**Kick-off: folding crop-spraying hexacopter**

Spraying contractors and larger farms ask our dealers for a six-rotor, battery-powered drone that treats wet or steep fields where a tractor can't go. One person brings it to the field, unfolds it, and swaps tanks and batteries all day. We plan 2,000 a year.

**Flying**
- Payload rating 30 kg. The first tank must hold at least 20 litres; larger tanks may follow on the same airframe.
- Mass with battery and no liquid: 33 kg.
- Thrust at full climb at least 1.5 times the full take-off weight.
- 9 minutes of hover at full payload.
- 51.8 V supply, to suit the chargers that dealers already stock.

**Spraying**
- At least 1.8 L/min in total, at 4.8 bar at the nozzles.
- No dripping when the spray is shut off.

**Transport and handling**
- Folded with propellers, spray gear, tank and battery fitted, it goes into a pickup bed of 1.9 x 1.3 m and stands no higher than 1.0 m.
- Folding takes no tools and no more than 50 N of hand force at any catch or clip.
- Tank and battery come out without tools.
- It stands on its own landing gear and takes a 2 g landing at full load, spread evenly.

**Surroundings and service**
- Open fields, sun, dust and its own chemical mist; it's rinsed down daily.
- Satellite guidance with a compass, and remote control.
- A dealer can change a single motor with hand tools and leave the rest of the arm in place.

Processes and suppliers are open. Please come back with a layout, the loads worked through, and a plain statement of any target that you can't meet.

## Design

## What each rotor has to lift

I add up the masses first: six arms with pods and propellers at 2.4 kg, four spray drops at 0.25, frame with covers and legs 10, tank with its strap 2.2, battery 8.5, pump and electronics 1.3. That is 37.4 kg, over the 33 kg asked. So I size for 67.4 kg at take-off.

- Hover: 67.4 x 9.81 / 6 = 110 N per rotor.
- Full climb: 185 N per rotor, or 1,110 N against a weight of 660 N, a ratio of 1.68.
- Landing at 2 g: 67.4 x 9.81 x 2 / 4 = 330 N per leg.

A 914 mm propeller sweeps 0.656 m². Ideal hover power is about 910 W, so with ordinary blade losses I expect 1,260 W at the shaft. At 3,000 rpm that is 4 N m.

| Drive | Needed | Available |
|---|---|---|
| Torque, hover | 4 N m | 5 N m rated |
| Torque, full climb | 4 x 185/110 = 6.7 N m | 11 N m peak, for short spells |
| Motor current at peak | 11 / 0.095 = 116 A | 150 A controller |

Direct drive at 100 rpm/V gives 5,180 rpm unloaded, so no reducer is needed.

## Six discs round a load that drains away

The side motors stand at x = ±880 mm and the nose and tail motors on the centreline. The closest motors are 953 mm apart, which leaves 39 mm between neighbouring discs. The tank hangs through the middle of the frame. The battery sits behind it; pump and avionics are in the nose.

| Choice | Taken | Alternative | Why it loses |
|---|---|---|---|
| Tank | through the centre | in the nose | 30 kg only 100 mm off centre needs 29 N m of trim, which changes as it drains |
| Nose and tail arms | fold down | fold sideways | they meet the folded side arms: tube axes pass 26 to 33 mm apart, and 40 mm tubes need over 40 |
| Propellers | folding blades | rigid | laid along the folded arms, they make the package 2.02 m long |
| Arm tubes | carbon, 40 x 36 | aluminium, same section | 494 g instead of 282 g for each side arm |

## Folding past each other and past the floor

The front side arms lie 59 mm lower than the rear ones, so the pairs cross when folded. The rear arms go first, with their spray drops swung up, and the front arms pass beneath. The nose and tail arms swing down and inward until their pod clamps meet the landing gear's crossbars. Their weight would swing them out again, so an index plunger holds each one there. Their hinges stand far enough out for the motor bell to pass 28 mm above level ground.

Each arm ends in a socket whose tongue turns between the 9 mm cheeks of a fork, on an 8 mm shoulder screw. On the nose and tail arms, lift presses the open arm against its stop. On the side arms the cheeks carry the lift. Their 0.1 mm of play could let a rotor move by nearly 2 mm, so a sprung handle hooks behind a tooth on the socket and wedges it against a flat stop face. The wedge is about 7 degrees, which holds itself if friction exceeds 0.13; for faces wet with spray that has to be measured. The 65 N spring acts 13 mm from the handle's pivot and the grip is 80 mm out, so the spring asks for 11 N there, on top of the wedge's friction. At full swing the spring is 3.7 mm shorter, and the grip needs about 19 N.

At full climb a side tube is worst loaded where it leaves the socket: 185 N x 658 mm / 2,161 mm³ = 56 MPa. What the layup bears, also at the 4.2 mm screw holes inside the socket, the tube's supplier must state.

## A plastic frame that mustn't twist

One moulding replaces a stack of plates and brackets. Its weak point is the pair of side beams beside the tank opening. As open channels they would twist easily; a welded lid closes each into a box, over 100 times stiffer in torsion. Ribs brace the front hinges to the nose hinge. At the rear, where the battery needs an open bay, aluminium stays rise to a tie plate.

The walls that carry the forks need draft. I give them 2 degrees and let the arms droop by as much, so the forks need no wedges. Four M6 screws clamp each fork through the wall into aluminium, and two dowels locate it.

## Motor, controller and lamp in one pod

The controller lies under the motor and gives its heat to the cast housing. Two 6001 bearings carry the rotor. The lower one takes the thrust; the upper one slides against a wave washer. Each blade turns on a post that is held at both ends, between steel shims, with a disc spring for friction.

## Current, signals and liquid

In hover the shafts take 6 x 1.26 = 7.6 kW. If the drives waste no more than 0.4 kW, the 28 Ah pack gives about 155 A, and 9 minutes take 83% of its charge. At full climb the six arms draw 60 A each, 360 A together, through a 400 A blade plug. A rear board feeds three arms; two pairs of 16 mm² mains run through the side beams to two front boards, which feed the others.

The leads, and on the side arms a hose, cross each hinge in a braided sleeve. About 100 mm of slack lies coiled in each tube, of which folding draws 95 mm.

The liquid runs through a strainer, a self-closing coupling, a flow meter and a bought diaphragm pump to eight anti-drip nozzles at 0.25 L/min. Pump and manifold stand in a drained well, so a leak stays away from the electronics above.

## What is made, and how

Most arm pieces run to 12,000 a year, which justifies dies and moulds.

| Pieces | Material | Process and what it asks |
|---|---|---|
| Centre frame, beam lids | PA6-GF30 | moulded; the frame's bolt holes drilled in a jig |
| Hood, battery surround | ASA | moulded, 2.5 mm walls |
| Arm sockets, controller housings, motor bases, bell caps, leg sockets | A380 | die-cast with draft; accurate seats and threads machined |
| Forks, lock handles, pod clamps | 6061-T6 | milled; forks and clamps from extrusions |
| Propeller hubs | 7075-T6 | milled |
| Blades, nozzle forks, landing-gear tees | PA6-GF30 | moulded |
| Rotor yokes; shafts | mild steel; 420 stainless | turned; journals hardened and ground |
| Legs, crossbars, skids | 6061-T6 tube | sawn and drilled |
| Tank | HDPE | rotationally moulded |
| Carbon tubes, motor windings and magnets, controllers, pump, battery, nozzles, tank strap with buckles | as supplied | bought |

## Building and mending

The landing gear comes first, then the frame, forks and finished arms. Pump, boards and leads go in from above before the covers close. Propellers, battery, tank and strap are last.

To change a motor, the dealer takes out four M3 screws under the pod, lifts the housing, pulls three phase plugs and undoes four M4 screws. The clamp stays on the arm. The propeller moves to the new motor with its hub, which four more M4 screws hold.

## Against the brief

| Target | Verdict |
|---|---|
| 33 kg without liquid | **Missed:** about 37.4 kg |
| 30 kg payload, thrust 1.5 times weight | 1.68 worked out; to be tested |
| Tank of 20 L | Met: 22 L |
| 9 min hover, 51.8 V | Voltage met; time to be tested |
| 1.8 L/min at 4.8 bar, no drip | Pump and tips rated for 2 L/min. Pressure **missed:** at 2 L/min the pump gives 4.8 bar at its own outlet, so a stronger one must make up what hoses and valves lose; hose losses and shut-off to be tested |
| Folded 1.9 x 1.3 x 1.0 m | Met: 1.59 x 1.09 x 0.87 m |
| 50 N by hand, no tools | Lock's spring 19 N at most; its wedge friction, the plungers, the strap's buckles, and the arm clips, estimated at 40 N, to be tested |
| Tank and battery out without tools | Met: finger catch on the battery; the tank's buckles and hose coupling open by hand |
| 2 g landing | Leg at its socket: 330 N x 124 mm / 464 mm³ = 88 MPa, where 6061-T6 yields at about 240, even without the crossbar's help; joints and frame to be tested |
| Sun, mist, dust, rinsing | Gaskets and drains; to be tested, also on the vented motors. UV-stabilised grades for tank and lens have yet to be specified |
| Compass guidance, remote control | Antenna on a 69 mm mast; stray field from the power leads to be tested. 2.4 GHz receiver fitted; range to be tested |
| Single motor change | Steps worked out; slack of the lamp's short lead to be tested |
| One person, all day | Not shown: 26.7 kg to unload even without tank and battery, and 24 kg for each full tank; the buyer must say whether a helper or a lifting aid is allowed |

Some weak spots remain. This tank uses only part of the payload rating. The rear drops stick out when folded and set the width. Only friction holds the folded blades, and their rotors can turn on the road; a holder must be added. Nothing reminds the operator to close the tank's strap and pull it tight; this hazard stays open until, say, switches in the buckles that sense the strap's pull block the motors while it is open or slack. The frame's lowest twisting frequency is estimated at 8.5 Hz, which the flight controller's tuning must respect.

## A strap over the tank, and 4.4 kg too many

Weight and the opening alone wouldn't hold the tank: if the aircraft rolled over in the air or bounced in the pickup, a full tank could come out and hit someone. So a 25 mm strap runs over its handle to a push-button buckle on each side beam. With the full 30 kg in it the tank weighs 32 kg, which is 314 N upside down. For the jolts of the road I allow 3 g: 32 x 9.81 x 3 = 940 N, or 470 N for each buckle, which is rated for 1,000 N. Two M4 screws in rivet nuts hold each buckle, and press on the frame's wall with 470 / (2 x 6 x 4) = 10 MPa. If the strap slides off the handle toward the nose it has at most 42 mm of slack, so the tank can rise by 21 mm but not come out. Toward the tail the tank ends 10 mm behind the handle, so a strap left about 12 mm slack could slip off there and free the tank; the operator must pull it tight. Before release the handle also needs a guide that keeps the strap on it, which isn't in the model yet. One open buckle frees the tank, and the strap stays at the other. In the opening the tank keeps about 2 mm of play all round, so that it drops in easily; 32 kg shifted by that much ask for less than 1 N m of trim. Its hold on a rough road is to be tested.

The missed 33 kg is a question that the buyer must answer before release: will 37.4 kg do? If not, the arms and the frame with covers and legs, 24.4 kg together, must lose 4.4 kg, and their strength and stiffness have to be worked out again. The model doesn't have these lighter pieces.

design.py (build123d, millimetres) builds the pieces and their assembly, and ends with product, the parts list, where each made piece names the folder of its shop programs. Its other words: bodies: what moves as one, the first standing still; joins: how the copies of a body hold; joints: a tree, each at 0 in the pose drawn; stops: copies that meet at the end of a range; springs: their two ends; cables: drawn only; order: each copy with the way it comes from, and how far; show: about six seconds of the product at work; carries: the load of its use; yearly: how many are made in a year; spec: the ratings, loads, sizes and flows of such a product; drives: what moves each axis; tools: tool points with their payload; balances: it walks, flies, swims or balances. Part 1 of 5:

FILE: design.py
"""Folding crop-spraying hexacopter. The nose points to -y."""
import math
from collections import namedtuple
from functools import cache

from build123d import *


# ---------------------------------------------------------------- sizes: arms
ARM_SWEEP, ARM_DROOP = 22, 2  # the droop is the draft of the frame wall that carries the fork
ROTOR_CENTRE_Y = 9
SIDE_MOUNT_X, SIDE_MOUNT_Y, END_MOUNT_Y = 162, 200, 307
FRONT_MOUNT_Z, REAR_MOUNT_Z, END_MOUNT_Z = 598, 657, 638
SIDE_REACH, END_REACH = 775, 549  # frame wall to motor axis
TUBE_D, TUBE_BORE = 40, 36  # roll-wrapped carbon tube 40 x 36
TUBE_FROM, TUBE_PAST_MOTOR = 42, 33

# hinge: x along the arm from the frame wall, y toward the side that it folds to, z along the pivot
FORK_BACK, FORK_LENGTH, FORK_HEIGHT, FORK_GAP = 12, 55, 70, 52.1
FORK_Y, FORK_ROOT, FORK_LEAD = (-56, 46), 2, 1
FORK_SCREWS = [(y, z) for y in (-24, 24) for z in (-18, 18)]
FORK_DOWELS, DOWEL, DOWEL_LENGTH, DOWEL_FIT = [(-24, 0), (24, 0)], 5, 16, 0.02  # tight in the backing, free in wall and fork
DOWEL_SLOT = 6  # in the fork the first dowel lies in a slot, which takes up the scatter of their distance
CABLE_WAY, CABLE_BORE = 27, 23  # an XT90 plug passes the grommets
FORK_COUNTERBORE = (11, 6.5)
BACKING_WIDTH, BACKING_T, STAY_T = 60, 8, 10  # flat bar
STAY_FOOT, STAY_SCREWS = -74, [(y, -66) for y in (-20, 20)]
TIE_Z, TIE_T, TIE_SCREWS, TIE_EDGE, TIE_BACK = 684, 4, (-13, 0, 13), 4.6, 281
PIVOT, PIVOT_D, PIVOT_PLAY, EYE_D = (38, 33), 8, 0.03, 18
BUSH_D, BUSH_LENGTH = 10, 12
SOCKET_D, SOCKET_END, SOCKET_NOSE, SOCKET_NOSE_D, SOCKET_BORE = 50, 117, 12, 46, 40.1
SOCKET_HEEL, SOCKET_HEEL_D, MOUTH_ROUND = 21, 44, 3
TONGUE, TONGUE_RIB, TONGUE_Y, STOP_RIB_Y = 52, 6, (-24, 26), (-22, 32.5)
SOCKET_SCREW_X = 88
LOCK_PIVOT, LOCK_RADIUS, LOCK_WIDTH, LOCK_SWING = (28, -37), 27, 22, 16
LOCK_WEDGE, LOCK_RESERVE = 3.5, 5  # the hook bears this far off its dead centre, a wedge of 7 degrees, and can close so many degrees further to take up play
LOCK_SLEEVE_D, LOCK_SLEEVE_FOOT, LOCK_SLEEVE_LENGTH, LOCK_BORE = 12, 14, 51.9, 11.97
TOOTH_Y, TOOTH_CROWN, TOOTH_ROOT = -36.5, 8, 4.2
SPRING_Y, SPRING_X, SPRING_D, SPRING_WIRE, SPRING_COILS, SPRING_FREE = -50, (8, 31), 8, 1.4, 9, 28  # 65 N, or 11 N at the grip
PLUNGER_AT, PLUNGER_D, PLUNGER_PIN, PLUNGER_TRAVEL, PLUNGER_THREAD = (45.5, 11.7), 12, 6, 6, 20  # it blocks the stop rib of a folded nose or tail arm

# ---------------------------------------------------------------- sizes: motor pod, from the tube's axis under the motor
CLAMP_X, CLAMP_D, CLAMP_BORE = (-51, 34), 46, 40.1
SADDLE_WIDTH, SADDLE_Z = 42, 24
LUG_WIDTH, LUG_Z, LUG_X, LUG_ROOT, CLAMP_SLIT = 16, -34, (-29, 24), -24, 2
PINCH_X, PINCH_Z = (-22, 8), -29
CLAMP_SLOT_X, CLAMP_SLOT, CLAMP_DOT_X, CLAMP_DOT = (-33, 14), (14, 3.5), (-17, -3, 26), 3
POD_KEY_X, POD_KEY_HOLE = CLAMP_DOT_X[0], 3.1  # one round window is tapped, and its screw enters the tube's wall and clocks the pod
SADDLE_SCREWS = [(x, y) for x in (-42, 0) for y in (-16.5, 16.5)]
LEAD_HOLE_X, LEAD_HOLE, LEAD_BORE = 19, 23, 20  # an XT90 plug passes while the slit grommet is out
HOUSING_X, HOUSING_WIDTH, HOUSING_CORNER, HOUSING_WALL = (-92, 42), 64, 7, 2.5
COVER_T, GASKET_T, GASKET_GAP, COVER_STOP = 2.5, 1, 0.8, 5.6
HOUSING_Z, MOTOR_Z, HOUSING_ROOF = SADDLE_Z + COVER_T + GASKET_GAP, 49, 3
STEP_X, STEP_Z = -60, 58
COVER_SCREWS = [(x, y) for x in (-52, 12) for y in (-27, 27)]
MOTOR_SCREWS = [(x, y) for x in (-24, 24) for y in (-24, 24)]  # beside the speed controller
MOTOR_PILOT, MOTOR_PILOT_BORE, MOTOR_PILOT_HEIGHT = 27.8, 23, 1.5
PHASE_HOLE_X, PHASE_HOLE, PHASE_BORE = 30.5, 12, 9.5
LENS_D, LENS_DOME_D, LENS_HEIGHT, LENS_WALL, LENS_FLANGE, LENS_FLUTES = 50, 44, 22, 2.5, 3, 18
LENS_SCREWS = [(x, 19.5) for x in (-16.5, 16.5)]
TAB_WIDTH, TAB_HEIGHT, TAB_END = 18, 14, -36
LAMP_D, LAMP_Z, LAMP_LEAD, BOARD_T = 37, 13, 8, 1.6

# motor, from its mounting face
MOTOR_D, BASE_D, BASE_FOOT_D, BASE_RIM, BASE_WALL, BASE_VENTS = 104, 102, 84, (9, 11), 3, 24
TOWER_D, TOWER_FOOT_D, TOWER_TOP, TOWER_BORE = 38, 41, 35, 25
BEARING_BORE, BEARING_D, BEARING_WIDTH, BEARING_Z = 12, 28, 8, (9, 27)  # 6001-2RS
BEARING_SEAT, BEARING_SLIDE, WAVE_HEIGHT = 27.98, 28.02, 1.4  # the lower one is pressed in and takes the thrust; the upper one slides, on a wave washer of 40 N
STATOR_D, STATOR_Z, STATOR_SLOTS, END_WINDING = 94, (15, 31), 36, 3.5
AIR_GAP, POLES = 0.5, 42
YOKE_BORE, YOKE_Z, YOKE_CHAMFER, BOND = 100, (12, 34), 0.3, 0.06
CAP_TOP, CAP_TOP_D, CAP_RIM, CAP_SPIGOT, CAP_VENTS = 44, 86, 2.5, 2.5, 12
CAP_BORE, SHAFT_HEAD, SHAFT_HEAD_T, SHAFT_RELIEF = 11.97, 18, 2, (11.6, 1.1)
SHAFT_END = BEARING_Z[0] + 0.3  # short of the lower bearing, so that the screw clamps both inner rings and their spacer

# propeller, from the top of the bell
PROP_D, BLADE_PIVOT, BLADE_FOLD = 914, 30, 80
ROOT_WIDTH, ROOT_T, ROOT_BORE, SHANK_T, SHANK_LENGTH = 34, 10, 12.2, 4, 24  # 3 kN at full climb: 50 MPa at the bore, 30 in the neck
ROOT_SKIN, ROOT_GROOVE, ROOT_PITCH, ROOT_GROOVE_END = 3, 2, 5.8, 66  # grooves core the root out from below, between ribs that run along its pull
BLADE_WASHER, DISC_SPRING_T, DISC_SPRING_FITTED = 0.5, 0.7, 1.2  # the disc is 1.6 high when free: 480 N, and 2.5 N m of friction
HUB_WIDTH, HUB_PLATE, HUB_BLOCK, HUB_CORNER, HUB_POST, HUB_POST_ROOT = 28, 4, 44, 2, 12, 0.5
HUB_TOP = HUB_PLATE + 2 * BLADE_WASHER + ROOT_T + DISC_SPRING_FITTED  # the plate seats on the posts
HUB_SPIGOT, HUB_SPIGOT_HEIGHT, HUB_SPIGOT_EDGE = 9, 2.5, 0.3
HUB_SCREWS, HUB_WINDOW, HUB_WINDOW_Z = [(x, y) for x in (-8, 8) for y in (-17, 17)], 8, 5
TOP_PLATE_WIDTH, TOP_PLATE_T, TOP_PLATE_HOLE = 26, 3, 9.1
# station, leading edge, trailing edge, pitch angle, thickness, thickness of the edges
BLADE_ROWS = [(6, 15, -15, 0, 9, 6.4), (17, 15.5, -15.5, 0, 9, 6.4), (29, 16.5, -16.5, 2, 8.4, 5.6), (48, 20, -27, 13, 6.6, 2), (72, 25, -44, 20, 5.3, 1), (102, 28, -52, 20, 4.6, 1),
              (150, 27, -49, 17, 4, 1), (205, 25, -41, 13, 3.5, 1), (260, 22, -33, 10, 3.1, 1), (315, 19, -26, 8, 2.7, 1),
              (365, 15, -19, 7, 2.3, 1), (400, 12, -14, 7, 2, 1), (418, 8, -11, 6, 1.8, 1), (PROP_D / 2 - BLADE_PIVOT, 2, -8, 6, 1.5, 1)]
BLADE_CAMBER = 0.035

# ---------------------------------------------------------------- sizes: spray drop, from the arm tube's axis
DROP_X, HOSE_EXIT_X = -114, -74
DROP_SWING, INDEX_HEAD, INDEX_BUSH = 90, 5.7, 6  # a screw in the tube runs in a slot of the strap
DROP_RING_D, DROP_RING_LENGTH, DROP_GAP, DROP_EAR, DROP_EAR_T = 46, 40, 1, 62, 3
DROP_SCREWS = [(x, y) for x in (-13, 13) for y in (-26.5, 26.5)]
DROP_TUBE_D, DROP_TUBE_WALL, DROP_TUBE_Z = 16, 1.5, (-28, -188)
DROP_SOCKET_D, DROP_SOCKET_Z = 23, -70
YFORK_TOP, YFORK_RIDGE, YFORK_SLOPE, YFORK_WIDTH, YFORK_DEPTH = -148, -183, 17, 18, 16
NOZZLE_X, NOZZLE_Z, NOZZLE_SLEEVE_D, NOZZLE_THREAD = 95, -243, 20, 13.16  # G1/4
NOZZLE_NECK, NOZZLE_SEAL, NOZZLE_SEAL_DEPTH, ORING = 11.4, 14.2, 4, (11, 1.8)  # it seals on the neck, however far the holder is turned
SEAL_LEAD, SEAL_LEAD_ANGLE, SEAL_EDGE = 1.7, 20, 0.3  # ISO 3601-2 lead-in; the holder's collar keeps the ring behind it
DROP_BOLT_Z = -160

# ---------------------------------------------------------------- sizes: frame and covers
FRAME_WALL, COVER_WALL, DRAFT = 4, 2.5, 1
SOCKET_ROUND, COVER_ROUND, SMALL_ROUND, TIGHT_ROUND = 1.5, 1.2, 1, 0.6  # inside corners of the mouldings
FRAME_ROUND = 0.8  # a larger one would make lumps where the frame's ribs cross
SHUT_OFF = 3  # the lean of a window's sides, along which one half of a mould closes on the other
FRAME_HALF, FLOOR_Z, BEAM_Z, DECK_Z, FRONT_RIM_Z, REAR_RIM_Z = 180, 556, 575, 622, 639, 694
OPENING, BEAM_Y = (121, 84), 98  # half sizes of the tank opening; half length of the side beam
LID_T, LID_Y, LID_REBATE, LID_PLAY, RIM_ROUND = 3, (-100, 168), 74, 0.3, 12  # a welded lid closes each side beam up to the rear hinge, so that the frame doesn't twist
NOSE_TIP, NOSE_CORNER, NOSE_CHIN = (0, -364, 706), (114, -324, 699), (0, -290, FLOOR_Z)
TAIL_TIP, TAIL_CORNER, TAIL_CHIN = (0, 335, REAR_RIM_Z), (122, 312, REAR_RIM_Z), (0, 302, 600)
RIM_KNEE_Y, BELLY_Y, BELLY_SLOPE = -205, 180, 20
LOOP_HOLES, LOOP_HOLE, LOOP_BORE, LOOP_Z = [(118, 257), (137, 196)], 16, 13, 540  # the slack of the right plus lead hangs under the belly; its lug passes the grommets
NOTCH_HALF, NOTCH_TOP, TAIL_PAD_HALF, TAIL_PAD_Z = 47.5, 696, 40, 602
BATTERY_HALF, BATTERY_Y, BATTERY_Z = 116, (96, 222), (548, 716)
HEAD_HALF, HEAD_Y, HEAD_Z, BATTERY_PLUG_Y = 32, 254, 668, 240  # the battery's overhanging plug head
BAY_PLAY, TIE_PLAY, RAIL, RAIL_LEAD, RAIL_PLAY = 3, 1.5, (4, 10), 3.5, 0.3  # rails on the head run in the tie plate before the blades meet, and take the pack's side loads
CATCH_X, CATCH_SIZE, CATCH_BOLT, CATCH_FLOOR, CATCH_BITE, CATCH_TRAVEL = -85, (32, 44, 13), (14, 38, 7), 4, 7, 9
CATCH_Y, CATCH_SCREWS = BATTERY_Y[1] + BAY_PLAY, [(x, 22) for x in (-11.5, 11.5)]
BULKHEAD_Y, BULKHEAD_Z, HOSE_WINDOW = -155.5, 626, (20, 12, 612)
WET_X, WET_Y, HOSE_Z, HOSE_NOTCH = 78, -248, 654, 10  # pump, manifold and their joints stand in a drained well, whose lid is the tray
DRAINS, DRAIN = [(165, -112), (165, 112), (62, -205), (100, -205), (85, -92), (80, 200)], 5
VENT_X, VENT_SIZE, VENT_Z = (85, 94, 103, 112), (5, 13), 590
HOOD_FOOT, HOOD_SHOULDER, HOOD_RIDGE = (FRAME_HALF, -150, FRONT_RIM_Z), (107, -170, 753), (0, -183, 777)
HOOD_CREASE, APRON_HALF = 2.2, 120  # the apron sheds what runs down in front of the tank into the opening
WING_X, WING_Y, WING_Z, COLLAR_X, COLLAR_Z, HUMP_Z = 226, (196, 258), 704, 138, 716, 726
LEG_Y, LEG_TOP_X = 127, 143
HOOD_POSTS = [(s * x, y, z) for x, y, z in ((LEG_TOP_X, -LEG_Y, 660), (127, -228, 682)) for s in (-1, 1)]
SURROUND_POSTS = [(s * x, y, z) for x, y, z in ((LEG_TOP_X, LEG_Y, 698), (106, 292, 698)) for s in (-1, 1)]
TRAY_Z, TRAY_T, TRAY_SIZE, TRAY_Y = 662, 2, (196, 120), -199
TRAY_POSTS = [(x, y, TRAY_Z) for x in (-46, 46) for y in (BULKHEAD_Y, WET_Y)]
REAR_BOARD_AT, REAR_BOARD_SIZE = (0, 259, 629), (190, 62)
REAR_BOARD_HOLES = [(s * x, y) for x, y in ((43, -19), (40, 22)) for s in (-1, 1)]
MOUNT_HOLE, MOUNT_D, MOUNT_FLANGE = 8, 11, 2  # the rear board floats 1 mm on rubber, so that its plug follows the pack
FRONT_BOARD_AT, FRONT_BOARD_SIZE = [(s * 88, -125, 572) for s in (1, -1)], (60, 56)
FRONT_BOARD_HOLES = [(x, y) for x in (-24, 24) for y in (-22, 22)]
PUMP_AT, PUMP_FEET = (0, -205, 572), [(x, y) for x in (-26, 26) for y in (-32, 32)]
PUMP_AXIS_Z, PUMP_HEAD_X, PUMP_BELL_X, PUMP_INLET, PUMP_OUTLET_X, PUMP_FOOT = 30, (-38, 10), (41, 68), (0, 42), -52, 3
MANIFOLD_PORTS, MANIFOLD_TOP, MANIFOLD_FEET = [8, 24, -24, -8], 16, [(2, y) for y in (-18, 18)]  # the ports of the side arms in turn
MAST_Y, MAST_HEIGHT, MAST_SCREWS = -16, 69, [(x, 0) for x in (-9, 9)]  # it keeps the compass 100 mm from the power leads and the pump
METER_Y, METER_SCREWS, METER_PORT_Y, METER_LEAD = -99, [(-17, -110), (17, -110)], -110, (12, -96)
CLIP_Y, CLIP_REACH, CLIP_WIDTH, CLIP_SCREWS = 123, 60, 22, (38, 56)
SCREW_PILOT, SCREW_CLEAR = 2.8, 3.9  # for 3.5 mm thread-forming screws

# ---------------------------------------------------------------- sizes: tank
TANK_WALL, TANK_EDGE, TANK_FLARE = 3.5, 12, 6
TANK_LOWER, TANK_BOTTOM, TANK_SUMP, TANK_VEE = (116, 79), 282, 45, 10
TANK_HALF, TANK_FRONT, TANK_BACK, TANK_CREASE_Z, TANK_SHOULDER = 176, -84, 86, 680, (112, 778)
TANK_LEAN, TANK_BROW, TANK_TOP = 33, -178, 806
GROOVE_Y, GROOVE_HALF = -62, 24
RECESS_AT, RECESS_SIZE, RECESS_TURN, RECESS_DEPTH = (26, -72), (80, 14), 25, 1  # on each shoulder, up from its crease
NECK_AT, NECK_TILT, NECK_D, NECK_HEIGHT, NECK_EDGE = (0, -122, TANK_TOP), 15, 90, 26, 5
NECK_LEAD, THREAD_D, THREAD_Z, THREAD_CREST, THREAD_FLANK, THREAD_HALF, LUG_ARC = 12, 95, 15, 1.5, 30, 37, 50  # two-start quarter-turn thread
HANDLE_Y, HANDLE_TOP, HANDLE_BAR, HANDLE_WIDTH, HANDLE_WALL = (-63, 76), 858, 24, 28, 3.5
TANK_CAP_D, TANK_CAP_HEIGHT, TANK_CAP_WALL, TANK_GASKET_T, TANK_GASKET_GAP, CAP_RIBS = 104, 24, 3, 3, 2.1, 36  # closed-cell foam, which a hand's 3 N m squeezes home
FOOT_SIZE, FOOT_SOLE, FOOT_HEIGHT, FOOT_SLOPE, FOOT_WALL, FOOT_INSET = (46, 25), 260, 52, 15, 2.5, 1  # within the stem's outline, and 4 mm under the outlet
OUTLET_HOLE = 22
STRAP_Y, STRAP_WIDTH, STRAP_T, STRAP_X, STRAP_FOOT, STRAP_LIFT = 10, 25, 2, 183.8, 600, 450  # over the handle, and down into a buckle on each flank
BUCKLE_Z, BUCKLE_SCREWS, BUCKLE_SIZE, BUCKLE_TOP, BUCKLE_EAR, BUCKLE_SLOT = 611, (-23, 23), (11, 34, 34), 10, (4, 60, 12), (5, 22)
RIVET_D, RIVET_FLANGE_D, RIVET_FLANGE, RIVET_LENGTH = 6, 9.5, 0.8, 11  # blind rivet nuts, as the lids close the side beams

# ---------------------------------------------------------------- sizes: landing gear
LEG_D, SKID_D, GEAR_WALL, LEG_SPLAY = 22, 25, 1.5, 15
SKID_Z, SKID_HALF, SLEEVE_D, SLEEVE_LENGTH, CROSSBAR_Z = 26, 351, 52, 192, 192
LEG_SOCKET_D, LEG_SOCKET_LENGTH, LEG_SOCKET_SEAT, LEG_FLANGE, LEG_FLANGE_T = 30, 68, 18, (40, 56), 7
LEG_SCREWS = [(x, y) for x in (-12, 12) for y in (-21, 21)]
LEG_BOLT = 50
TEE_WALL, TEE_LENGTH, TEE_BRANCH, TEE_SEAT, TEE_BOLT, GEAR_PAD = 3.5, 56, 54, 15, 40, 33

LEAD_IN = 0.5
UP = (Align.CENTER, Align.CENTER, Align.MIN)
DOWN = (Align.CENTER, Align.CENTER, Align.MAX)
PITCH = {2.5: 0.45, 3: 0.5, 4: 0.7, 5: 0.8, 6: 1, PLUNGER_D: 1.5, NOZZLE_THREAD: 1.337}
CLEAR = {2.5: 2.9, 3: 3.4, 4: 4.5, 6: 6.6}
TAP_DRILL = {2.5: 2.05, 3: 2.5, 4: 3.3, 5: 4.2, 6: 5, PLUNGER_D: 10.5, NOZZLE_THREAD: 11.8}


# ---------------------------------------------------------------- features
def sin(a):
    return math.sin(math.radians(a))


def cos(a):
    return math.cos(math.radians(a))


def tan(a):
    return math.tan(math.radians(a))


def rod(d, z0, z1, draft=0, at=(0, 0)):
    """A round solid along z, d across at z0, that narrows by its draft toward z1."""
    start, length = Plane((*at, z0), x_dir=(1, 0, 0), z_dir=(0, 0, z1 - z0)), abs(z1 - z0)
    return Solid.make_cone(d / 2, d / 2 - length * tan(draft), length, start) if draft else Solid.make_cylinder(d / 2, length, start)


def peg(d, z0, z1, draft=0, mode=Mode.ADD):
    """A round boss or core at each of the current locations."""
    add(rod(d, z0, z1, draft), mode=mode)


def pocket(d, z0, z1, draft, corner, at=(0, 0)):
    """A rod whose edge at z0 is rounded: the core of a blind hole."""
    core = rod(d, z0, z1, draft, at)
    return core.fillet(corner, core.faces().sort_by_distance((*at, 2 * z0 - z1)).filter_by(Plane.XY)[0].edges())


def outline(points, plane=Plane.XY):
    """A closed sketch through the corners; a third number rounds its corner."""
    with BuildSketch(plane) as sketch:
        with BuildLine():
            Polyline(*[p[:2] for p in points], close=True)
        make_face()
        for p in points:
            if len(p) > 2 and p[2]:
                fillet(sketch.vertices().sort_by_distance((p[0], p[1], 0))[0], p[2])
    return sketch.sketch


def turned(points, mode=Mode.ADD):
    """The section (radius, z), revolved about z."""
    revolve(outline(points, Plane.XZ), Axis.Z, mode=mode)


def wall_at(point, heading, lean):
    """A facet through the point that faces the heading, and looks up by lean."""
    return Plane(point, z_dir=(cos(heading) * cos(lean), sin(heading) * cos(lean), sin(lean)))


def facet(a, b, c):
    """A facet through three corners, anticlockwise as seen from outside."""
    return Plane(a, z_dir=(Vector(b) - Vector(a)).cross(Vector(c) - Vector(a)))


def level(z, way):
    return Plane((0, 0, z), z_dir=(0, 0, way))


def faceted(facets, inset=0, both=True):
    """A block trimmed by the facets, each set in by inset, and by their mirror images across x = 0."""
    with BuildPart() as block:
        Box(2000, 2000, 2000)
        for plane in facets:
            split(bisect_by=plane.offset(-inset), keep=Keep.BOTTOM)
            if both and abs(plane.z_dir.X) > 1e-6:
                o, n = plane.origin, plane.z_dir
                split(bisect_by=Plane((-o.X, o.Y, o.Z), z_dir=(-n.X, n.Y, n.Z)).offset(-inset), keep=Keep.BOTTOM)
    return block.part


def inside_corners(shape, turn=10):
    """The edges at which two faces meet in a notch, and turn by more than so many degrees."""
    normals = {}
    for face in shape.faces():
        for edge in face.edges():
            normals.setdefault(edge, []).append(face.normal_at(edge @ 0.5))
    corners = [edge for edge, (a, *b) in normals.items() if b and a.get_angle(b[0]) > turn and a.cross(b[0]).dot(edge % 0.5) < 0]
    return ShapeList(sorted(corners, key=lambda edge: [round(v, 2) for v in edge.center()]))  # rounds that meet are blended in this order


# A drilled hole: mouth, direction, drill, depth of the full diameter, the thread with its depth, and whether it is reamed.
Bore = namedtuple("Bore", "at along d depth tap tap_depth reamed", defaults=(0, 0, False))


def tapped(at, along, size, thread, depth=None):
    return Bore(at, along, TAP_DRILL[size], depth or thread + 3 * PITCH[size], size, thread)


def drill(holes):
    cuts = []
    for h in holes:
        thread = [(h.tap / 2, -1), (h.tap / 2, h.tap_depth), (h.d / 2, h.tap_depth)] if h.tap else [(h.d / 2, -1)]
        corners = dict.fromkeys([(0, -1), *thread, (h.d / 2, h.depth), (0, h.depth + h.d / 2 / tan(59))])
        section = Face(Wire.make_polygon([(r, 0, z) for r, z in corners]))
        cuts.append(Plane(h.at, z_dir=h.along) * Solid.revolve(section, 360, Axis.Z))
    if cuts:
        add(cuts, mode=Mode.SUBTRACT)


def with_holes(blank, holes):
    with BuildPart() as piece:
        add(blank)
        drill(holes)
    return piece.part


def spot(place, *point):
    """Where a point of a placed piece lies in the product."""
    return list((place * Pos(*point)).position)


def way(place, *direction):
    return list((place * Pos(*direction)).position - place.position)


def axis_along(plane, x=0, y=0, z=0):
    """Features drawn here have the plane's normal as their z, through the point."""
    return Locations(Pos(x, y, z) * plane.location)


# ---------------------------------------------------------------- layout
class Arm:
    """Where an arm's hinge, pod and rotor lie. roll turns the hinge to its side; hand is 1 for an anticlockwise rotor."""

    def __init__(self, name, mount, heading, roll, reach, hand, parked):
        self.name, self.mount, self.heading, self.roll, self.reach, self.hand, self.parked = name, mount, heading, roll, reach, hand, parked
        self.root = Pos(mount) * Rot(0, 0, heading) * Rot(0, ARM_DROOP, 0)
        self.hinge = self.root * Rot(roll, 0, 0)
        self.pod = self.root * Pos(reach, 0, 0)
        self.lens = self.pod * Location(Plane.YZ.offset(CLAMP_X[1]))
        self.motor = self.pod * Pos(0, 0, MOTOR_Z)
        self.rotor = self.motor * Rot(0, 0, parked - heading)
        self.hub = self.rotor * Pos(0, 0, CAP_TOP)
        self.blades = [self.hub * Rot(0, 0, a) * Pos(BLADE_PIVOT, 0, HUB_PLATE + BLADE_WASHER + ROOT_T / 2) for a in (0, 180)]
        self.drop = self.pod * Pos(DROP_X, 0, 0)
        self.side = math.copysign(1, mount[0])
        self.index = self.drop * Rot(self.side * DROP_SWING / 2, 0, 0) * Pos(0, 0, TUBE_D / 2)
        self.hose_exit = self.pod * Pos(HOSE_EXIT_X, 0, 0) * Rot(180 + self.side * DROP_SWING / 2, 0, 0) * Pos(0, 0, TUBE_D / 2)
        self.bolt_turn = Rot(180 if roll == 180 else 0, 0, 0)  # the heads of upright hinge screws are on top

    def folded(self, angle):
        return self.hinge * Pos(*PIVOT) * Rot(0, 0, angle) * Pos(-PIVOT[0], -PIVOT[1])


FRONT_Y, REAR_Y = ROTOR_CENTRE_Y - SIDE_MOUNT_Y, ROTOR_CENTRE_Y + SIDE_MOUNT_Y
ARMS = [Arm("front right", (SIDE_MOUNT_X, FRONT_Y, FRONT_MOUNT_Z), -ARM_SWEEP, 0, SIDE_REACH, 1, 63),
        Arm("rear right", (SIDE_MOUNT_X, REAR_Y, REAR_MOUNT_Z), ARM_SWEEP, 180, SIDE_REACH, -1, 103),
        Arm("rear left", (-SIDE_MOUNT_X, REAR_Y, REAR_MOUNT_Z), 180 - ARM_SWEEP, 0, SIDE_REACH, -1, 60),
        Arm("front left", (-SIDE_MOUNT_X, FRONT_Y, FRONT_MOUNT_Z), 180 + ARM_SWEEP, 180, SIDE_REACH, 1, 108),
        Arm("nose", (0, ROTOR_CENTRE_Y - END_MOUNT_Y, END_MOUNT_Z), -90, -90, END_REACH, -1, 3),
        Arm("tail", (0, ROTOR_CENTRE_Y + END_MOUNT_Y, END_MOUNT_Z), 90, -90, END_REACH, 1, 146)]
SIDE_ARMS, END_ARMS = ARMS[:4], ARMS[4:]
FRONT_ARMS, REAR_ARMS, (NOSE, TAIL) = ARMS[0:4:3], ARMS[1:3], END_ARMS
SIDE_FOLD = 90 + ARM_SWEEP


def clip_place(arm):
    """A clip stands on the frame's flank where the folded tube passes; its stem points to the other arm's level."""
    side, end = arm.side, -math.copysign(1, arm.mount[1])
    stowed = arm.folded(SIDE_FOLD)
    start, run = Vector(spot(stowed, 0, 0, 0)), Vector(way(stowed, 1, 0, 0))
    z = (start + run * ((end * CLIP_Y - start.Y) / run.Y)).Z + CLIP_REACH * tan(DRAFT)
    out, up = Vector(side * cos(DRAFT), 0, -sin(DRAFT)), Vector(side * sin(DRAFT), 0, cos(DRAFT))
    return Location(Plane((side * (FRAME_HALF + (z - DECK_Z) * tan(DRAFT)), end * CLIP_Y, z), x_dir=out, z_dir=out.cross(up * end)))


CLIPS = [clip_place(a) for a in SIDE_ARMS]
# a buckle's place has its origin on the frame's flank, level with its screws, and +x outward
BUCKLES = [Location(Plane((s * (FRAME_HALF + (BUCKLE_Z - DECK_Z) * tan(DRAFT)), STRAP_Y, BUCKLE_Z), x_dir=(s * cos(DRAFT), 0, -sin(DRAFT)), z_dir=(s * sin(DRAFT), 0, cos(DRAFT)))) for s in (1, -1)]
# a leg's place has its origin under the frame's floor, -z down the leg and +x outward
LEG_SEATS = [Rot(0, 0, turn) * Pos(LEG_TOP_X, y, FLOOR_Z) for turn in (0, 180) for y in (-LEG_Y, LEG_Y)]
LEGS = [seat * Rot(0, -LEG_SPLAY, 0) for seat in LEG_SEATS]
LEG_TO_CROSSBAR, LEG_TO_SKID = (FLOOR_Z - CROSSBAR_Z) / cos(LEG_SPLAY), (FLOOR_Z - SKID_Z) / cos(LEG_SPLAY)
CROSSBAR_HALF = LEG_TOP_X + LEG_TO_CROSSBAR * sin(LEG_SPLAY) - TEE_SEAT
NECK = Pos(NECK_AT) * Rot(NECK_TILT, 0, 0)


# ---------------------------------------------------------------- centre frame
FLANK = wall_at((FRAME_HALF, 0, DECK_Z), 0, -DRAFT)
FRONT_FACETS = [level(FLOOR_Z, -1), level(760, 1), FLANK, facet(NOSE_TIP, NOSE_CHIN, NOSE_CORNER),
                wall_at(ARMS[0].mount, -ARM_SWEEP, -ARM_DROOP), wall_at((0, -OPENING[1], DECK_Z), 90, -DRAFT)]
BEAM_FACETS = [level(BEAM_Z, -1), level(760, 1), FLANK, wall_at((0, BEAM_Y + 20, 0), 90, 0), wall_at((0, -BEAM_Y - 20, 0), -90, 0)]
REAR_FACETS = [level(FLOOR_Z, -1), level(760, 1), FLANK, facet(TAIL_TIP, TAIL_CORNER, TAIL_CHIN), wall_at((0, BELLY_Y, FLOOR_Z), 90, BELLY_SLOPE - 90),
               wall_at(ARMS[1].mount, ARM_SWEEP, -ARM_DROOP), wall_at((0, OPENING[1], DECK_Z), -90, -DRAFT)]
WELL_HALF, WELL_Z = BATTERY_HALF + FRAME_WALL + 0.5, BATTERY_Z[0] - FRAME_WALL
WELL_SIDE = wall_at((WELL_HALF, 0, WELL_Z), 0, -DRAFT)
WELL_FACETS = [level(WELL_Z, -1), level(640, 1), WELL_SIDE,
               wall_at((0, BATTERY_Y[0] - FRAME_WALL - 0.5, WELL_Z), -90, -DRAFT), wall_at((0, BATTERY_Y[1] + FRAME_WALL + 0.5, WELL_Z), 90, -DRAFT)]
OPENING_FACETS = [level(500, -1), level(800, 1), wall_at((OPENING[0], 0, DECK_Z), 0, DRAFT),
                  wall_at((0, OPENING[1], DECK_Z), 90, DRAFT), wall_at((0, -OPENING[1], DECK_Z), -90, DRAFT)]
NOTCH_SIDE = wall_at((NOTCH_HALF, 0, NOTCH_TOP), 0, DRAFT)
NOSE_NOTCH = [level(500, -1), level(NOTCH_TOP, 1), NOTCH_SIDE, wall_at(ARMS[4].mount, 90, ARM_DROOP)]
TAIL_NOTCH = [level(500, -1), level(800, 1), NOTCH_SIDE, wall_at(ARMS[5].mount, -90, ARM_DROOP)]
TAIL_PAD = [level(TAIL_PAD_Z, -1), level(760, 1), wall_at((TAIL_PAD_HALF, 0, TAIL_PAD_Z), 0, -DRAFT), wall_at((0, TAIL.mount[1] - 36, 0), -90, 0), wall_at((0, TAIL.mount[1] + 14, 0), 90, 0)]
LID_Z = DECK_Z - LID_T
FRONT_RIM = [(-500, NOSE_TIP[2]), NOSE_TIP[1:], NOSE_CORNER[1:], (RIM_KNEE_Y, FRONT_RIM_Z), (-BEAM_Y - 1, FRONT_RIM_Z)]
RIM = [*FRONT_RIM, (-BEAM_Y, DECK_Z, RIM_ROUND), (OPENING[1] + FRAME_WALL + 1, DECK_Z, RIM_ROUND), (OPENING[1] + FRAME_WALL + 5, REAR_RIM_Z), (500, REAR_RIM_Z)]
POST_D, POST_WALL, POST_NECK_D, POST_NECK, POST_DRAFT = 16, 2.2, 8, 12, 0.6
REAR_BOARD_BOSSES = [(REAR_BOARD_AT[0] + x, REAR_BOARD_AT[1] + y, REAR_BOARD_AT[2] - MOUNT_FLANGE) for x, y in REAR_BOARD_HOLES]
FRONT_BOARD_BOSSES = [(a + x, b + y, z) for a, b, z in FRONT_BOARD_AT for x, y in FRONT_BOARD_HOLES]
PUMP_BOSSES = [(PUMP_AT[0] + x, PUMP_AT[1] + y, PUMP_AT[2]) for x, y in PUMP_FEET + [(PUMP_OUTLET_X + x, y) for x, y in MANIFOLD_FEET]]
TALL_POSTS, BOSSES = HOOD_POSTS + SURROUND_POSTS + TRAY_POSTS + REAR_BOARD_BOSSES, FRONT_BOARD_BOSSES + PUMP_BOSSES


def across(profile, top):
    """All that lies between a side profile (y, z) and the level top."""
    with BuildPart() as block:
        extrude(outline([*profile, (profile[-1][0], top), (profile[0][0], top)], Plane.YZ), 500, both=True)
    return block.part


@cache
def frame_body(inset):
    """The frame as a solid, set in from its outer faces."""
    with BuildPart() as body:
        for facets in (FRONT_FACETS, BEAM_FACETS, REAR_FACETS, WELL_FACETS, TAIL_PAD):
            add(faceted(facets, inset))
        for facets in (OPENING_FACETS, NOSE_NOTCH, TAIL_NOTCH):
            add(faceted(facets, -inset), mode=Mode.SUBTRACT)
    return body.part


@cache
def above_frame():
    """All that lies over the rim and the seats of the beams' lids. The roof of the nose's notch stands into it."""
    with BuildPart() as room:
        add(across(RIM, 900))
        add(faceted(NOSE_NOTCH, -FRAME_WALL), mode=Mode.SUBTRACT)
        for wall, half in ((FRAME_WALL, -LID_Y[0]), (FRAME_WALL / 2, LID_REBATE + LID_PLAY)):
            add(faceted([level(LID_Z, -1), level(700, 1), FLANK.offset(-wall), *[wall_at((0, s * half, LID_Z), s * 90, -DRAFT) for s in (-1, 1)]]))
    return room.part


def post_body(x, y, z, inset):
    """A hollow post under a cover's screw, cored from below."""
    return rod(POST_D - 2 * inset, z - POST_NECK - inset, 540, -POST_DRAFT, (x, y))


def rib(a, b, top, thickness=2):
    """An upright rib from a to b that thickens toward the floor."""
    heading = math.degrees(math.atan2(b[1] - a[1], b[0] - a[0]))
    n = Vector(-sin(heading), cos(heading)) * thickness / 2
    return faceted([level(top, 1), level(540, -1), wall_at(Vector(*a, top) + n, heading + 90, 0.5), wall_at(Vector(*a, top) - n, heading - 90, 0.5),
                    wall_at((*a, top), heading + 180, 0.5), wall_at((*b, top), heading, 0.5)], both=False)


def wet_well():
    """The bulkhead, which carries the front hinges and falls on both sides for the leads, and the walls round the pump, with a notch for each hose."""
    wall, half = 1.8, HOSE_NOTCH / 2
    with BuildPart() as well:
        add(rib((-190, BULKHEAD_Y), (190, BULKHEAD_Y), TRAY_Z, 2.4))
        for s in (-1, 1):
            dip = [(WET_X + 3, TRAY_Z), (WET_X + 4, BULKHEAD_Z, 8), (138, BULKHEAD_Z), (170, FRONT_RIM_Z), (195, FRONT_RIM_Z), (195, TRAY_Z)]
            extrude(outline([(s * x, z, *r) for x, z, *r in dip], Plane.XZ.offset(-BULKHEAD_Y)), 5, both=True, mode=Mode.SUBTRACT)
            add(rib((s * WET_X, BULKHEAD_Y), (s * WET_X, WET_Y), TRAY_Z, wall))
        add(rib((-WET_X - wall / 2, WET_Y), (WET_X + wall / 2, WET_Y), TRAY_Z, wall))
        for a, port in zip(SIDE_ARMS, MANIFOLD_PORTS):
            y, sill = PUMP_AT[1] + port, HOSE_Z - half - 4
            notch = [(y - half - 0.5, TRAY_Z), (y - half, sill, half - 1), (y + half, sill, half - 1), (y + half + 0.5, TRAY_Z)]
            extrude(outline(notch, Plane.YZ.offset(a.side * WET_X)), 3, both=True, mode=Mode.SUBTRACT)
    return well.part


def frame_ribs():
    """Braces, webs, the battery's guides and floor ribs"""
    bay = BATTERY_HALF + 2
    post = HOOD_POSTS[-1][:2]
    braces = [(post, end, 644, 1.6) for end in ((post[0] + 20 * cos(ARM_SWEEP), post[1] - 20 * sin(ARM_SWEEP)), (NOTCH_HALF - 6, NOSE.mount[1] + 2))]  # from each front hinge to the nose's
    webs = [((121.5, -86), (121.5, BULKHEAD_Y), LID_Z, 2.8), ((LEG_TOP_X, -LEG_Y), (LEG_TOP_X, LEG_Y), LID_Z, 2.8)]  # they run the side beams on into both bays
    bay_web = rib((bay, 86), (bay, BATTERY_Y[1] + 4), LID_Z, 3.6).split(WELL_SIDE.offset(-FRAME_WALL))  # flush with the well's side
    guides = [((60, 86), (60, BATTERY_Y[0]), LID_Z), ((60, BATTERY_Y[1]), (60, 305), 624)]
    floor = [((50, -80), (50, WET_Y), 568), ((118, 0), (190, 0), 590)]
    ribs = [bay_web, *[rib(*r) for r in braces + webs + guides + floor]]
    return [wet_well(), *ribs, *[r.mirror(Plane.YZ) for r in ribs]]


def hose_window():
    """The way of the pump's hose and leads through the bulkhead. It is cored from below, and so drains the well."""
    width, depth, top = HOSE_WINDOW
    with BuildPart() as window:
        with BuildSketch(Plane.XY.offset(FLOOR_Z - 1)):
            with Locations((0, BULKHEAD_Y)):
                Rectangle(width, depth)
        extrude(amount=top - FLOOR_Z + 1, taper=SHUT_OFF)
        fillet(window.faces().sort_by(Axis.Z)[-1].edges().filter_by(Axis.Y), 6.5)
    return window.part


def frame_fittings(posts, bosses, ribs=()):
    """What stands on the frame's floor and walls, trimmed to the middle of their thickness."""
    with BuildPart() as fittings:
        add([*ribs, *[post_body(*p, 0) for p in posts], *[rod(POST_NECK_D, z, z - POST_NECK - 1, -DRAFT, (x, y)) for x, y, z in posts],
             *[rod(POST_NECK_D - 1, z, 540, -POST_DRAFT, (x, y)) for x, y, z in bosses]])
        add(frame_body(FRAME_WALL / 2), mode=Mode.INTERSECT)
        add(faceted(WELL_FACETS, FRAME_WALL), mode=Mode.SUBTRACT)
    return fittings.part


def frame_corners(frame):
    """All inside corners but the rebates, in which the lids' square edges lie, and the ribs' narrow tops at the posts."""
    corners = [e for e in inside_corners(frame) if e.center().Z < LID_Z - 1 or abs(e.center().Y) > LID_REBATE + 1]
    return [e for e in corners if e.geom_type != GeomType.CIRCLE or e.length > FRAME_WALL]


@cache
def frame_moulding():
    with BuildPart() as frame:
        add(frame_body(0))
        add([frame_body(FRAME_WALL), above_frame()], mode=Mode.SUBTRACT)
        add(frame_fittings(HOOD_POSTS + SURROUND_POSTS + TRAY_POSTS, PUMP_BOSSES, frame_ribs()))
        fillet(frame_corners(frame.part), FRAME_ROUND)
        add(frame_fittings(REAR_BOARD_BOSSES, FRONT_BOARD_BOSSES))  # some stand close to walls, and are rounded only where they stand free
        fillet([e for e in frame_corners(frame.part) if e.is_closed], FRAME_ROUND)
        add([pocket(POST_D - 2 * POST_WALL, z - POST_NECK - POST_WALL, 540, -POST_DRAFT, SMALL_ROUND, (x, y)) for x, y, z in TALL_POSTS], mode=Mode.SUBTRACT)
        add([rod(SCREW_PILOT, z, z - POST_NECK - 1, at=(x, y)) for x, y, z in TALL_POSTS + BOSSES], mode=Mode.SUBTRACT)
        add([*vents(), hose_window()], mode=Mode.SUBTRACT)
    return frame.part


def vents():
    """Slots low in both nose facets."""
    nose, slots = FRONT_FACETS[3].offset(-FRAME_WALL / 2), []
    for x in VENT_X:
        middle = nose.intersect(Axis((x, 0, VENT_Z), (0, 1, 0)))
        for s in (-1, 1):
            with BuildPart() as slot:
                with BuildSketch(Plane.XY.offset(VENT_Z - 24)):
                    with Locations((s * x, middle.Y)):
                        Rectangle(*VENT_SIZE, rotation=s * 18)
                extrude(amount=50, taper=0.5)
                fillet(slot.edges().group_by(Axis.Z)[1], 1.3)
            slots.append(slot.part)
    return slots


LOOP_PLACES = [Pos(x, y, FLOOR_Z + (y - BELLY_Y) * tan(BELLY_SLOPE)) * Rot(180 + BELLY_SLOPE, 0, 0) for x, y in LOOP_HOLES]


def frame_holes():
    holes = []
    for a in ARMS:
        for y, z, d in [(0, 0, CABLE_WAY), *[(y, z, CLEAR[6]) for y, z in FORK_SCREWS], *[(y, -z if a.roll else z, CLEAR[6]) for y, z in STAY_SCREWS if a in REAR_ARMS]]:
            holes.append(Bore(spot(a.hinge, 0, y, z), way(a.hinge, -1, 0, 0), d, FRAME_WALL + 0.5))
        holes += [Bore(spot(a.hinge, 0, y, z), way(a.hinge, -1, 0, 0), DOWEL + DOWEL_FIT, FRAME_WALL + 2, reamed=True) for y, z in FORK_DOWELS]
    holes += [Bore(spot(c, 0, y, 0), way(c, -1, 0, 0), CLEAR[4], FRAME_WALL + 0.5) for c in CLIPS for y in CLIP_SCREWS]
    holes += [Bore(spot(b, 0, y, 0), way(b, -1, 0, 0), RIVET_D, FRAME_WALL + 0.5) for b in BUCKLES for y in BUCKLE_SCREWS]
    holes += [Bore(spot(place, 0, 0, 0), way(place, 0, 0, -1), LOOP_HOLE, FRAME_WALL + 0.5) for place in LOOP_PLACES]
    holes += [Bore((s * x, y, WELL_Z if x < BATTERY_HALF and y > 0 else FLOOR_Z), (0, 0, 1), DRAIN, FRAME_WALL + 0.5) for x, y in DRAINS for s in (-1, 1)]
    floor = [(*spot(seat, x, y, 0)[:2], CLEAR[4]) for seat in LEG_SEATS for x, y in LEG_SCREWS]
    floor += [(x, y, CLEAR[4]) for x, y in METER_SCREWS] + [(0, METER_PORT_Y, 16), (*METER_LEAD, 5)]
    return holes + [Bore((x, y, FLOOR_Z), (0, 0, 1), d, FRAME_WALL + 0.5) for x, y, d in floor]


def make_centre_frame():
    return with_holes(frame_moulding(), frame_holes())


def make_beam_lid():
    """It lies in a rebate of the flank and round a post, and is welded to the beam's walls; on the left it is turned over. The tank rests on it."""
    inner, web, flank, rebate = OPENING[0], BATTERY_HALF + TIE_PLAY, FRAME_HALF - FRAME_WALL - LID_PLAY, FRAME_HALF - FRAME_WALL / 2 - LID_PLAY
    (front, back), step, corner = LID_Y, OPENING[1] + FRAME_WALL, 8
    with BuildPart() as lid:
        extrude(outline([(inner, front, 3), (flank, front, 3), (flank, -LID_REBATE), (rebate, -LID_REBATE), (rebate, LID_REBATE), (flank, LID_REBATE),
                         (flank, back - corner), (flank - corner * tan(ARM_SWEEP), back, 3), (web, back, 3), (web, step), (inner, step)]), LID_T)
        with Locations((LEG_TOP_X, LEG_Y)):
            peg(POST_D + 2, 0, LID_T, -DRAFT, Mode.SUBTRACT)
            with Locations(LEG_SCREWS):
                peg(10, 0, LID_T, -DRAFT, Mode.SUBTRACT)
    return lid.part


# ---------------------------------------------------------------- hood and battery surround
TANK_FACE = wall_at((0, TANK_FRONT, DECK_Z), -90, -TANK_LEAN)
HOOD_ROOF, HOOD_SIDE = facet(NOSE_TIP, (*NOSE_CORNER[:2], NOSE_CORNER[2] + 3), HOOD_RIDGE).offset(2), facet(NOSE_CORNER, HOOD_FOOT, HOOD_SHOULDER).offset(2)
HOOD_BACK = Plane(TANK_FACE.offset(3).origin, z_dir=-TANK_FACE.z_dir)
HOOD_FACETS = [level(600, -1), HOOD_ROOF, HOOD_SIDE, Plane(HOOD_ROOF.intersect(HOOD_SIDE).position, z_dir=HOOD_ROOF.z_dir + HOOD_SIDE.z_dir).offset(-HOOD_CREASE),
               wall_at(NOSE_TIP, -70.7, 5).offset(1), wall_at((FRAME_HALF + 0.2, 0, FRONT_RIM_Z), 0, 5), HOOD_BACK]
SCREW_WELL = 8.5


def cover_shell(body, rim, posts):
    """A thin cover over its rim, with a sunk well for each screw."""
    with BuildPart() as wells:
        for x, y, z in posts:
            with Locations((x, y)):
                peg(SCREW_WELL + 4, z, z + 70, -DRAFT)
        add(body(COVER_WALL / 2), mode=Mode.INTERSECT)
    with BuildPart() as cover:
        add(body(0))
        add(body(COVER_WALL), mode=Mode.SUBTRACT)
        add(Pos(0, 0, -COVER_WALL) * across(rim, 500), mode=Mode.SUBTRACT)  # short of the rim, so that the rounds run out through it
        add(wells.part)
        fillet(inside_corners(cover.part), COVER_ROUND)
        add(across(rim, 500), mode=Mode.SUBTRACT)
        for x, y, z in posts:
            with Locations((x, y)):
                add(pocket(SCREW_WELL, z + COVER_WALL, z + 70, -DRAFT, TIGHT_ROUND), mode=Mode.SUBTRACT)
                peg(SCREW_CLEAR, z, z + COVER_WALL, mode=Mode.SUBTRACT)
    return cover.part


@cache
def hood_body(inset):
    return faceted(HOOD_FACETS, inset)


HOOD_RIM = [*FRONT_RIM[:-1], (0, FRONT_RIM_Z)]


def over_apron(depth):
    """What lies over the apron's face and foot, and so deep into them."""
    back = HOOD_BACK.offset(-depth)
    return faceted([Plane(back.origin, z_dir=-back.z_dir), level(LID_Z + LID_PLAY + COVER_WALL - depth, -1), level(FRONT_RIM_Z, 1), wall_at((APRON_HALF, 0, LID_Z), 0, -5)])


def make_hood():
    with BuildPart() as apron:
        add(over_apron(COVER_WALL))
        add(over_apron(0), mode=Mode.SUBTRACT)
        split(bisect_by=wall_at((0, -OPENING[1], 0), 90, 0), keep=Keep.BOTTOM)
        fillet(inside_corners(apron.part), COVER_ROUND)
    with BuildPart() as hood:
        add([cover_shell(hood_body, HOOD_RIM, HOOD_POSTS), apron.part])
    return hood.part


SURROUND_FRONT = wall_at((0, OPENING[1] + FRAME_WALL + 3, REAR_RIM_Z), -90, 3)
SURROUND_TAIL = wall_at(TAIL_TIP, 79.3, 40).offset(3)
SURROUND_DECK = [level(650, -1), level(WING_Z, 1), SURROUND_FRONT, SURROUND_TAIL, wall_at((FRAME_HALF + 3, 0, REAR_RIM_Z), 0, 35),
                 wall_at(spot(ARMS[1].root, 5, 0, REAR_RIM_Z - REAR_MOUNT_Z), ARM_SWEEP, 35)]
SURROUND_WING = [level(650, -1), level(WING_Z, 1), wall_at((WING_X, WING_Y[0], REAR_RIM_Z), ARM_SWEEP, 20), wall_at((WING_X, WING_Y[0] - 18, REAR_RIM_Z), -50, 20),
                 wall_at((200, WING_Y[1] + 8, REAR_RIM_Z), 85, 20), wall_at((0, 120, REAR_RIM_Z), -90, 20)]
SURROUND_COLLAR = [level(650, -1), level(COLLAR_Z, 1), SURROUND_FRONT, SURROUND_TAIL, wall_at((COLLAR_X, 0, COLLAR_Z), 0, 40), wall_at((COLLAR_X, 240, COLLAR_Z), ARM_SWEEP + 8, 40)]
SURROUND_HUMP = [level(650, -1), level(HUMP_Z, 1), SURROUND_TAIL, wall_at((0, 284, HUMP_Z), -90, 65), wall_at((92, 296, HUMP_Z), ARM_SWEEP, 40)]
BAY = [(0, BATTERY_HALF + BAY_PLAY, BATTERY_Y[1] + BAY_PLAY), (0, HEAD_HALF + RAIL[0] + BAY_PLAY, HEAD_Y + BAY_PLAY),
       (CATCH_X, CATCH_SIZE[0] / 2 + 1, CATCH_Y + CATCH_SIZE[1] + 1)]  # middle, half width and end of the openings for pack, head and catch
SURROUND_RIM = [(-500, REAR_RIM_Z), (500, REAR_RIM_Z)]


@cache
def surround_body(inset):
    with BuildPart() as body:
        for facets in (SURROUND_DECK, SURROUND_WING, SURROUND_COLLAR, SURROUND_HUMP):
            add(faceted(facets, inset))
        for x, half, y in BAY:
            opening = [level(600, -1), level(800, 1), wall_at((half, 0, REAR_RIM_Z), 0, -2), wall_at((0, y, REAR_RIM_Z), 90, -2)]
            add(Pos(x, 0) * faceted(opening, -inset), mode=Mode.SUBTRACT)
    return body.part


def make_battery_surround():
    return cover_shell(surround_body, SURROUND_RIM, SURROUND_POSTS)


# ---------------------------------------------------------------- tank
TANK_STEM = [level(TANK_BOTTOM, -1), wall_at((TANK_SUMP, 0, TANK_BOTTOM), 0, TANK_VEE - 90), level(DECK_Z + 60, 1), wall_at((TANK_LOWER[0], 0, 0), 0, 0),
             wall_at((0, TANK_LOWER[1], 0), 90, 0), wall_at((0, -TANK_LOWER[1], 0), -90, 0)]
SHOULDER = wall_at((TANK_SHOULDER[0], 0, TANK_SHOULDER[1]), 0, 64)

TANK_HEAD = [level(DECK_Z, -1), level(TANK_TOP, 1), TANK_FACE, wall_at((TANK_HALF, 0, 0), 0, 0), wall_at((0, TANK_BACK, 0), 90, 0), wall_at((0, TANK_BROW, 0), -90, 0),
             wall_at((TANK_HALF, 0, TANK_CREASE_Z), 0, 34), SHOULDER, Plane(NECK_AT, z_dir=way(NECK, 0, 0, 1))]
NECK_BORE = NECK_D - 20
FOOT_SEAT, FOOT_GAP = wall_at((0, FOOT_SIZE[1] / 2, FOOT_HEIGHT), -90, 90 - FOOT_SLOPE), 2
FOOT_AT = [half - FOOT_INSET - size / 2 for half, size in zip(TANK_LOWER, FOOT_SIZE)]
TANK_FEET = [Rot(0, 0, turn) * Pos(s * FOOT_AT[0], FOOT_AT[1], FOOT_SOLE) for turn in (0, 180) for s in (-1, 1)]


@cache
def tank_body():
    """The tank as a closed solid."""
    with BuildPart() as stem:
        add(faceted(TANK_STEM))
        fillet(stem.edges(), TANK_EDGE)
        with BuildSketch(Plane.XY.offset(DECK_Z - TANK_FLARE)):
            RectangleRounded(2 * TANK_LOWER[0], 2 * TANK_LOWER[1], TANK_EDGE)
        extrude(amount=2 * TANK_FLARE, taper=-25)
        groove = [(-GROOVE_HALF, GROOVE_Y, 6), (-GROOVE_HALF - 30, GROOVE_Y - 40), (GROOVE_HALF + 30, GROOVE_Y - 40), (GROOVE_HALF, GROOVE_Y, 6)]
        extrude(outline(groove, Plane.XY.offset(TANK_BOTTOM)), 420, mode=Mode.SUBTRACT)
    with BuildPart() as tank:
        add(faceted(TANK_HEAD))
        fillet(tank.edges(), TANK_EDGE - 3)
        add(stem.part)
        with Locations(NECK):
            add(revolve(outline([(0, -20), (NECK_D / 2, -20), (NECK_D / 2, NECK_HEIGHT, NECK_EDGE), (0, NECK_HEIGHT)], Plane.XZ), Axis.Z, mode=Mode.PRIVATE))
    return tank.part


def tank_pockets(grow):
    """The corner notches that take the feet, and the recess in each shoulder."""
    with BuildPart() as notch:
        add(faceted([FOOT_SEAT, level(0, -1), wall_at((-FOOT_SIZE[0] / 2 - FOOT_GAP, -FOOT_SIZE[1] / 2, 0), 177, 0), wall_at((0, -FOOT_SIZE[1] / 2 - FOOT_GAP, 0), -90, 0),
                     wall_at((FOOT_SIZE[0], 0, 0), 0, 0), wall_at((0, FOOT_SIZE[1], 0), 90, 0)], -grow, both=False))
        fillet(notch.edges(), FOOT_GAP + grow)
    with BuildPart() as recess:
        with BuildSketch(Plane(SHOULDER.origin, x_dir=(0, 1, 0), z_dir=SHOULDER.z_dir).offset(-RECESS_DEPTH - grow)):
            with Locations(RECESS_AT[::-1]):
                SlotOverall(*[size + grow for size in RECESS_SIZE], rotation=RECESS_TURN)
        extrude(amount=3 + grow, taper=-45)
    right = [TANK_FEET[1] * notch.part, (TANK_FEET[1] * notch.part).mirror(Plane.XZ), recess.part]
    return right + [cut.mirror(Plane.YZ) for cut in right]


def helical(section, arc):
    """The section (radius, z) swept along the neck's helix, arc degrees long and centred on +y; and the second start."""
    rise = NECK_LEAD * arc / 360
    start = Pos(0, 0, -rise / 2) * Rot(0, 0, 90 - arc / 2)
    with BuildPart() as ridge:
        with BuildLine() as path:
            Helix(NECK_LEAD, rise, NECK_D / 2)
        sweep(outline(section, Plane.XZ), path.line, is_frenet=True)
    return [Rot(0, 0, turn) * start * ridge.part for turn in (0, 180)]


def thread_section(crest, root, z):
    foot = THREAD_CREST / 2 + abs(crest - root) * tan(THREAD_FLANK)
    return [(root, z - foot), (crest, z - THREAD_CREST / 2), (crest, z + THREAD_CREST / 2), (root, z + foot)]


@cache
def tank_skin():
    """With the neck's thread, which stops short of the mould's parting."""
    with BuildPart() as ridges:
        add(helical(thread_section(THREAD_D / 2, NECK_D / 2 - 1, THREAD_Z), 140))
        add(faceted([wall_at((THREAD_HALF, s * 26, 0), s * 5, 0) for s in (-1, 1)]), mode=Mode.INTERSECT)
    with BuildPart() as tank:
        add(tank_body())
        add(tank_pockets(0), mode=Mode.SUBTRACT)
        with Locations(NECK):
            add(ridges.part)
    return tank.part


@cache
def tank_moulding():
    with BuildPart() as hollow:
        add(offset(tank_body(), -TANK_WALL, kind=Kind.ARC, mode=Mode.PRIVATE))
        add(tank_pockets(TANK_WALL), mode=Mode.SUBTRACT)
    with BuildPart() as tank:
        add(tank_skin())
        add(hollow.part, mode=Mode.SUBTRACT)
    return tank.part


def make_tank():
    with BuildPart() as tank:
        add(tank_moulding())
        with Locations(NECK):
            peg(NECK_BORE, NECK_HEIGHT, NECK_HEIGHT - 2 * TANK_WALL, mode=Mode.SUBTRACT)
        peg(OUTLET_HOLE, TANK_BOTTOM, TANK_BOTTOM + 2 * TANK_WALL, mode=Mode.SUBTRACT)
    return tank.part


def handle_arch(inset, corner):
    """The side profile of the handle, set in from its outside."""
    (y0, y1), foot, top = HANDLE_Y, TANK_TOP - 1, HANDLE_TOP - inset
    lean = (top - foot) * tan(16), (top - foot) * tan(4)
    return outline([(y0 + inset, foot), (y0 + inset + lean[0], top, corner), (y1 - inset - lean[1], top, corner), (y1 - inset, foot)], Plane.YZ)


def handle_body(inset):
    with BuildPart() as body:
        extrude(handle_arch(inset, 18 - inset), HANDLE_WIDTH, both=True)
        add(faceted([wall_at((HANDLE_WIDTH / 2, 0, TANK_TOP), 0, DRAFT)], inset), mode=Mode.INTERSECT)
        sides = body.faces().sort_by(Axis.X)
        fillet([e for f in (sides[0], sides[-1]) for e in f.edges() if e.center().Z > TANK_TOP], 7 - inset)
    return body.part


def make_tank_handle():
    # a channel that is welded onto the tank, whose mould parts the other way
    with BuildPart() as handle:
        add(handle_body(0))
        add(handle_body(HANDLE_WALL), mode=Mode.SUBTRACT)
        extrude(handle_arch(HANDLE_BAR, 7), HANDLE_WIDTH, both=True, mode=Mode.SUBTRACT)
        split(bisect_by=level(TANK_TOP, 1))
    return handle.part


CAP_SKIRT, CAP_GASKET, THREAD_PLAY = TANK_CAP_HEIGHT - TANK_CAP_WALL, (NECK_D, NECK_BORE - 2.5), 0.3
LUG_TIP, CAP_INSIDE = NECK_D / 2 + THREAD_PLAY, THREAD_D / 2 + THREAD_PLAY
CAP_LUG_Z = THREAD_Z - NECK_HEIGHT - TANK_GASKET_GAP - THREAD_CREST - (THREAD_D / 2 - LUG_TIP) * tan(THREAD_FLANK) - 0.05


def lug_windows(outer):
    """The way of the mould's pins, which form the lugs' upper flanks."""
    top, rise = 8, NECK_LEAD * LUG_ARC / 360
    pin = helical([(LUG_TIP, CAP_LUG_Z), (outer, CAP_LUG_Z), (outer + 0.3, top), (LUG_TIP - (top - CAP_LUG_Z) * tan(SHUT_OFF), top)], LUG_ARC + 6)[0]
    ends = [wall_at((0, 0, CAP_LUG_Z + s * rise / 2), 90 + s * (90 + LUG_ARC / 2), -SHUT_OFF) for s in (-1, 1)]
    return [Rot(0, 0, turn) * (pin & faceted(ends, both=False)) for turn in (0, 180)]
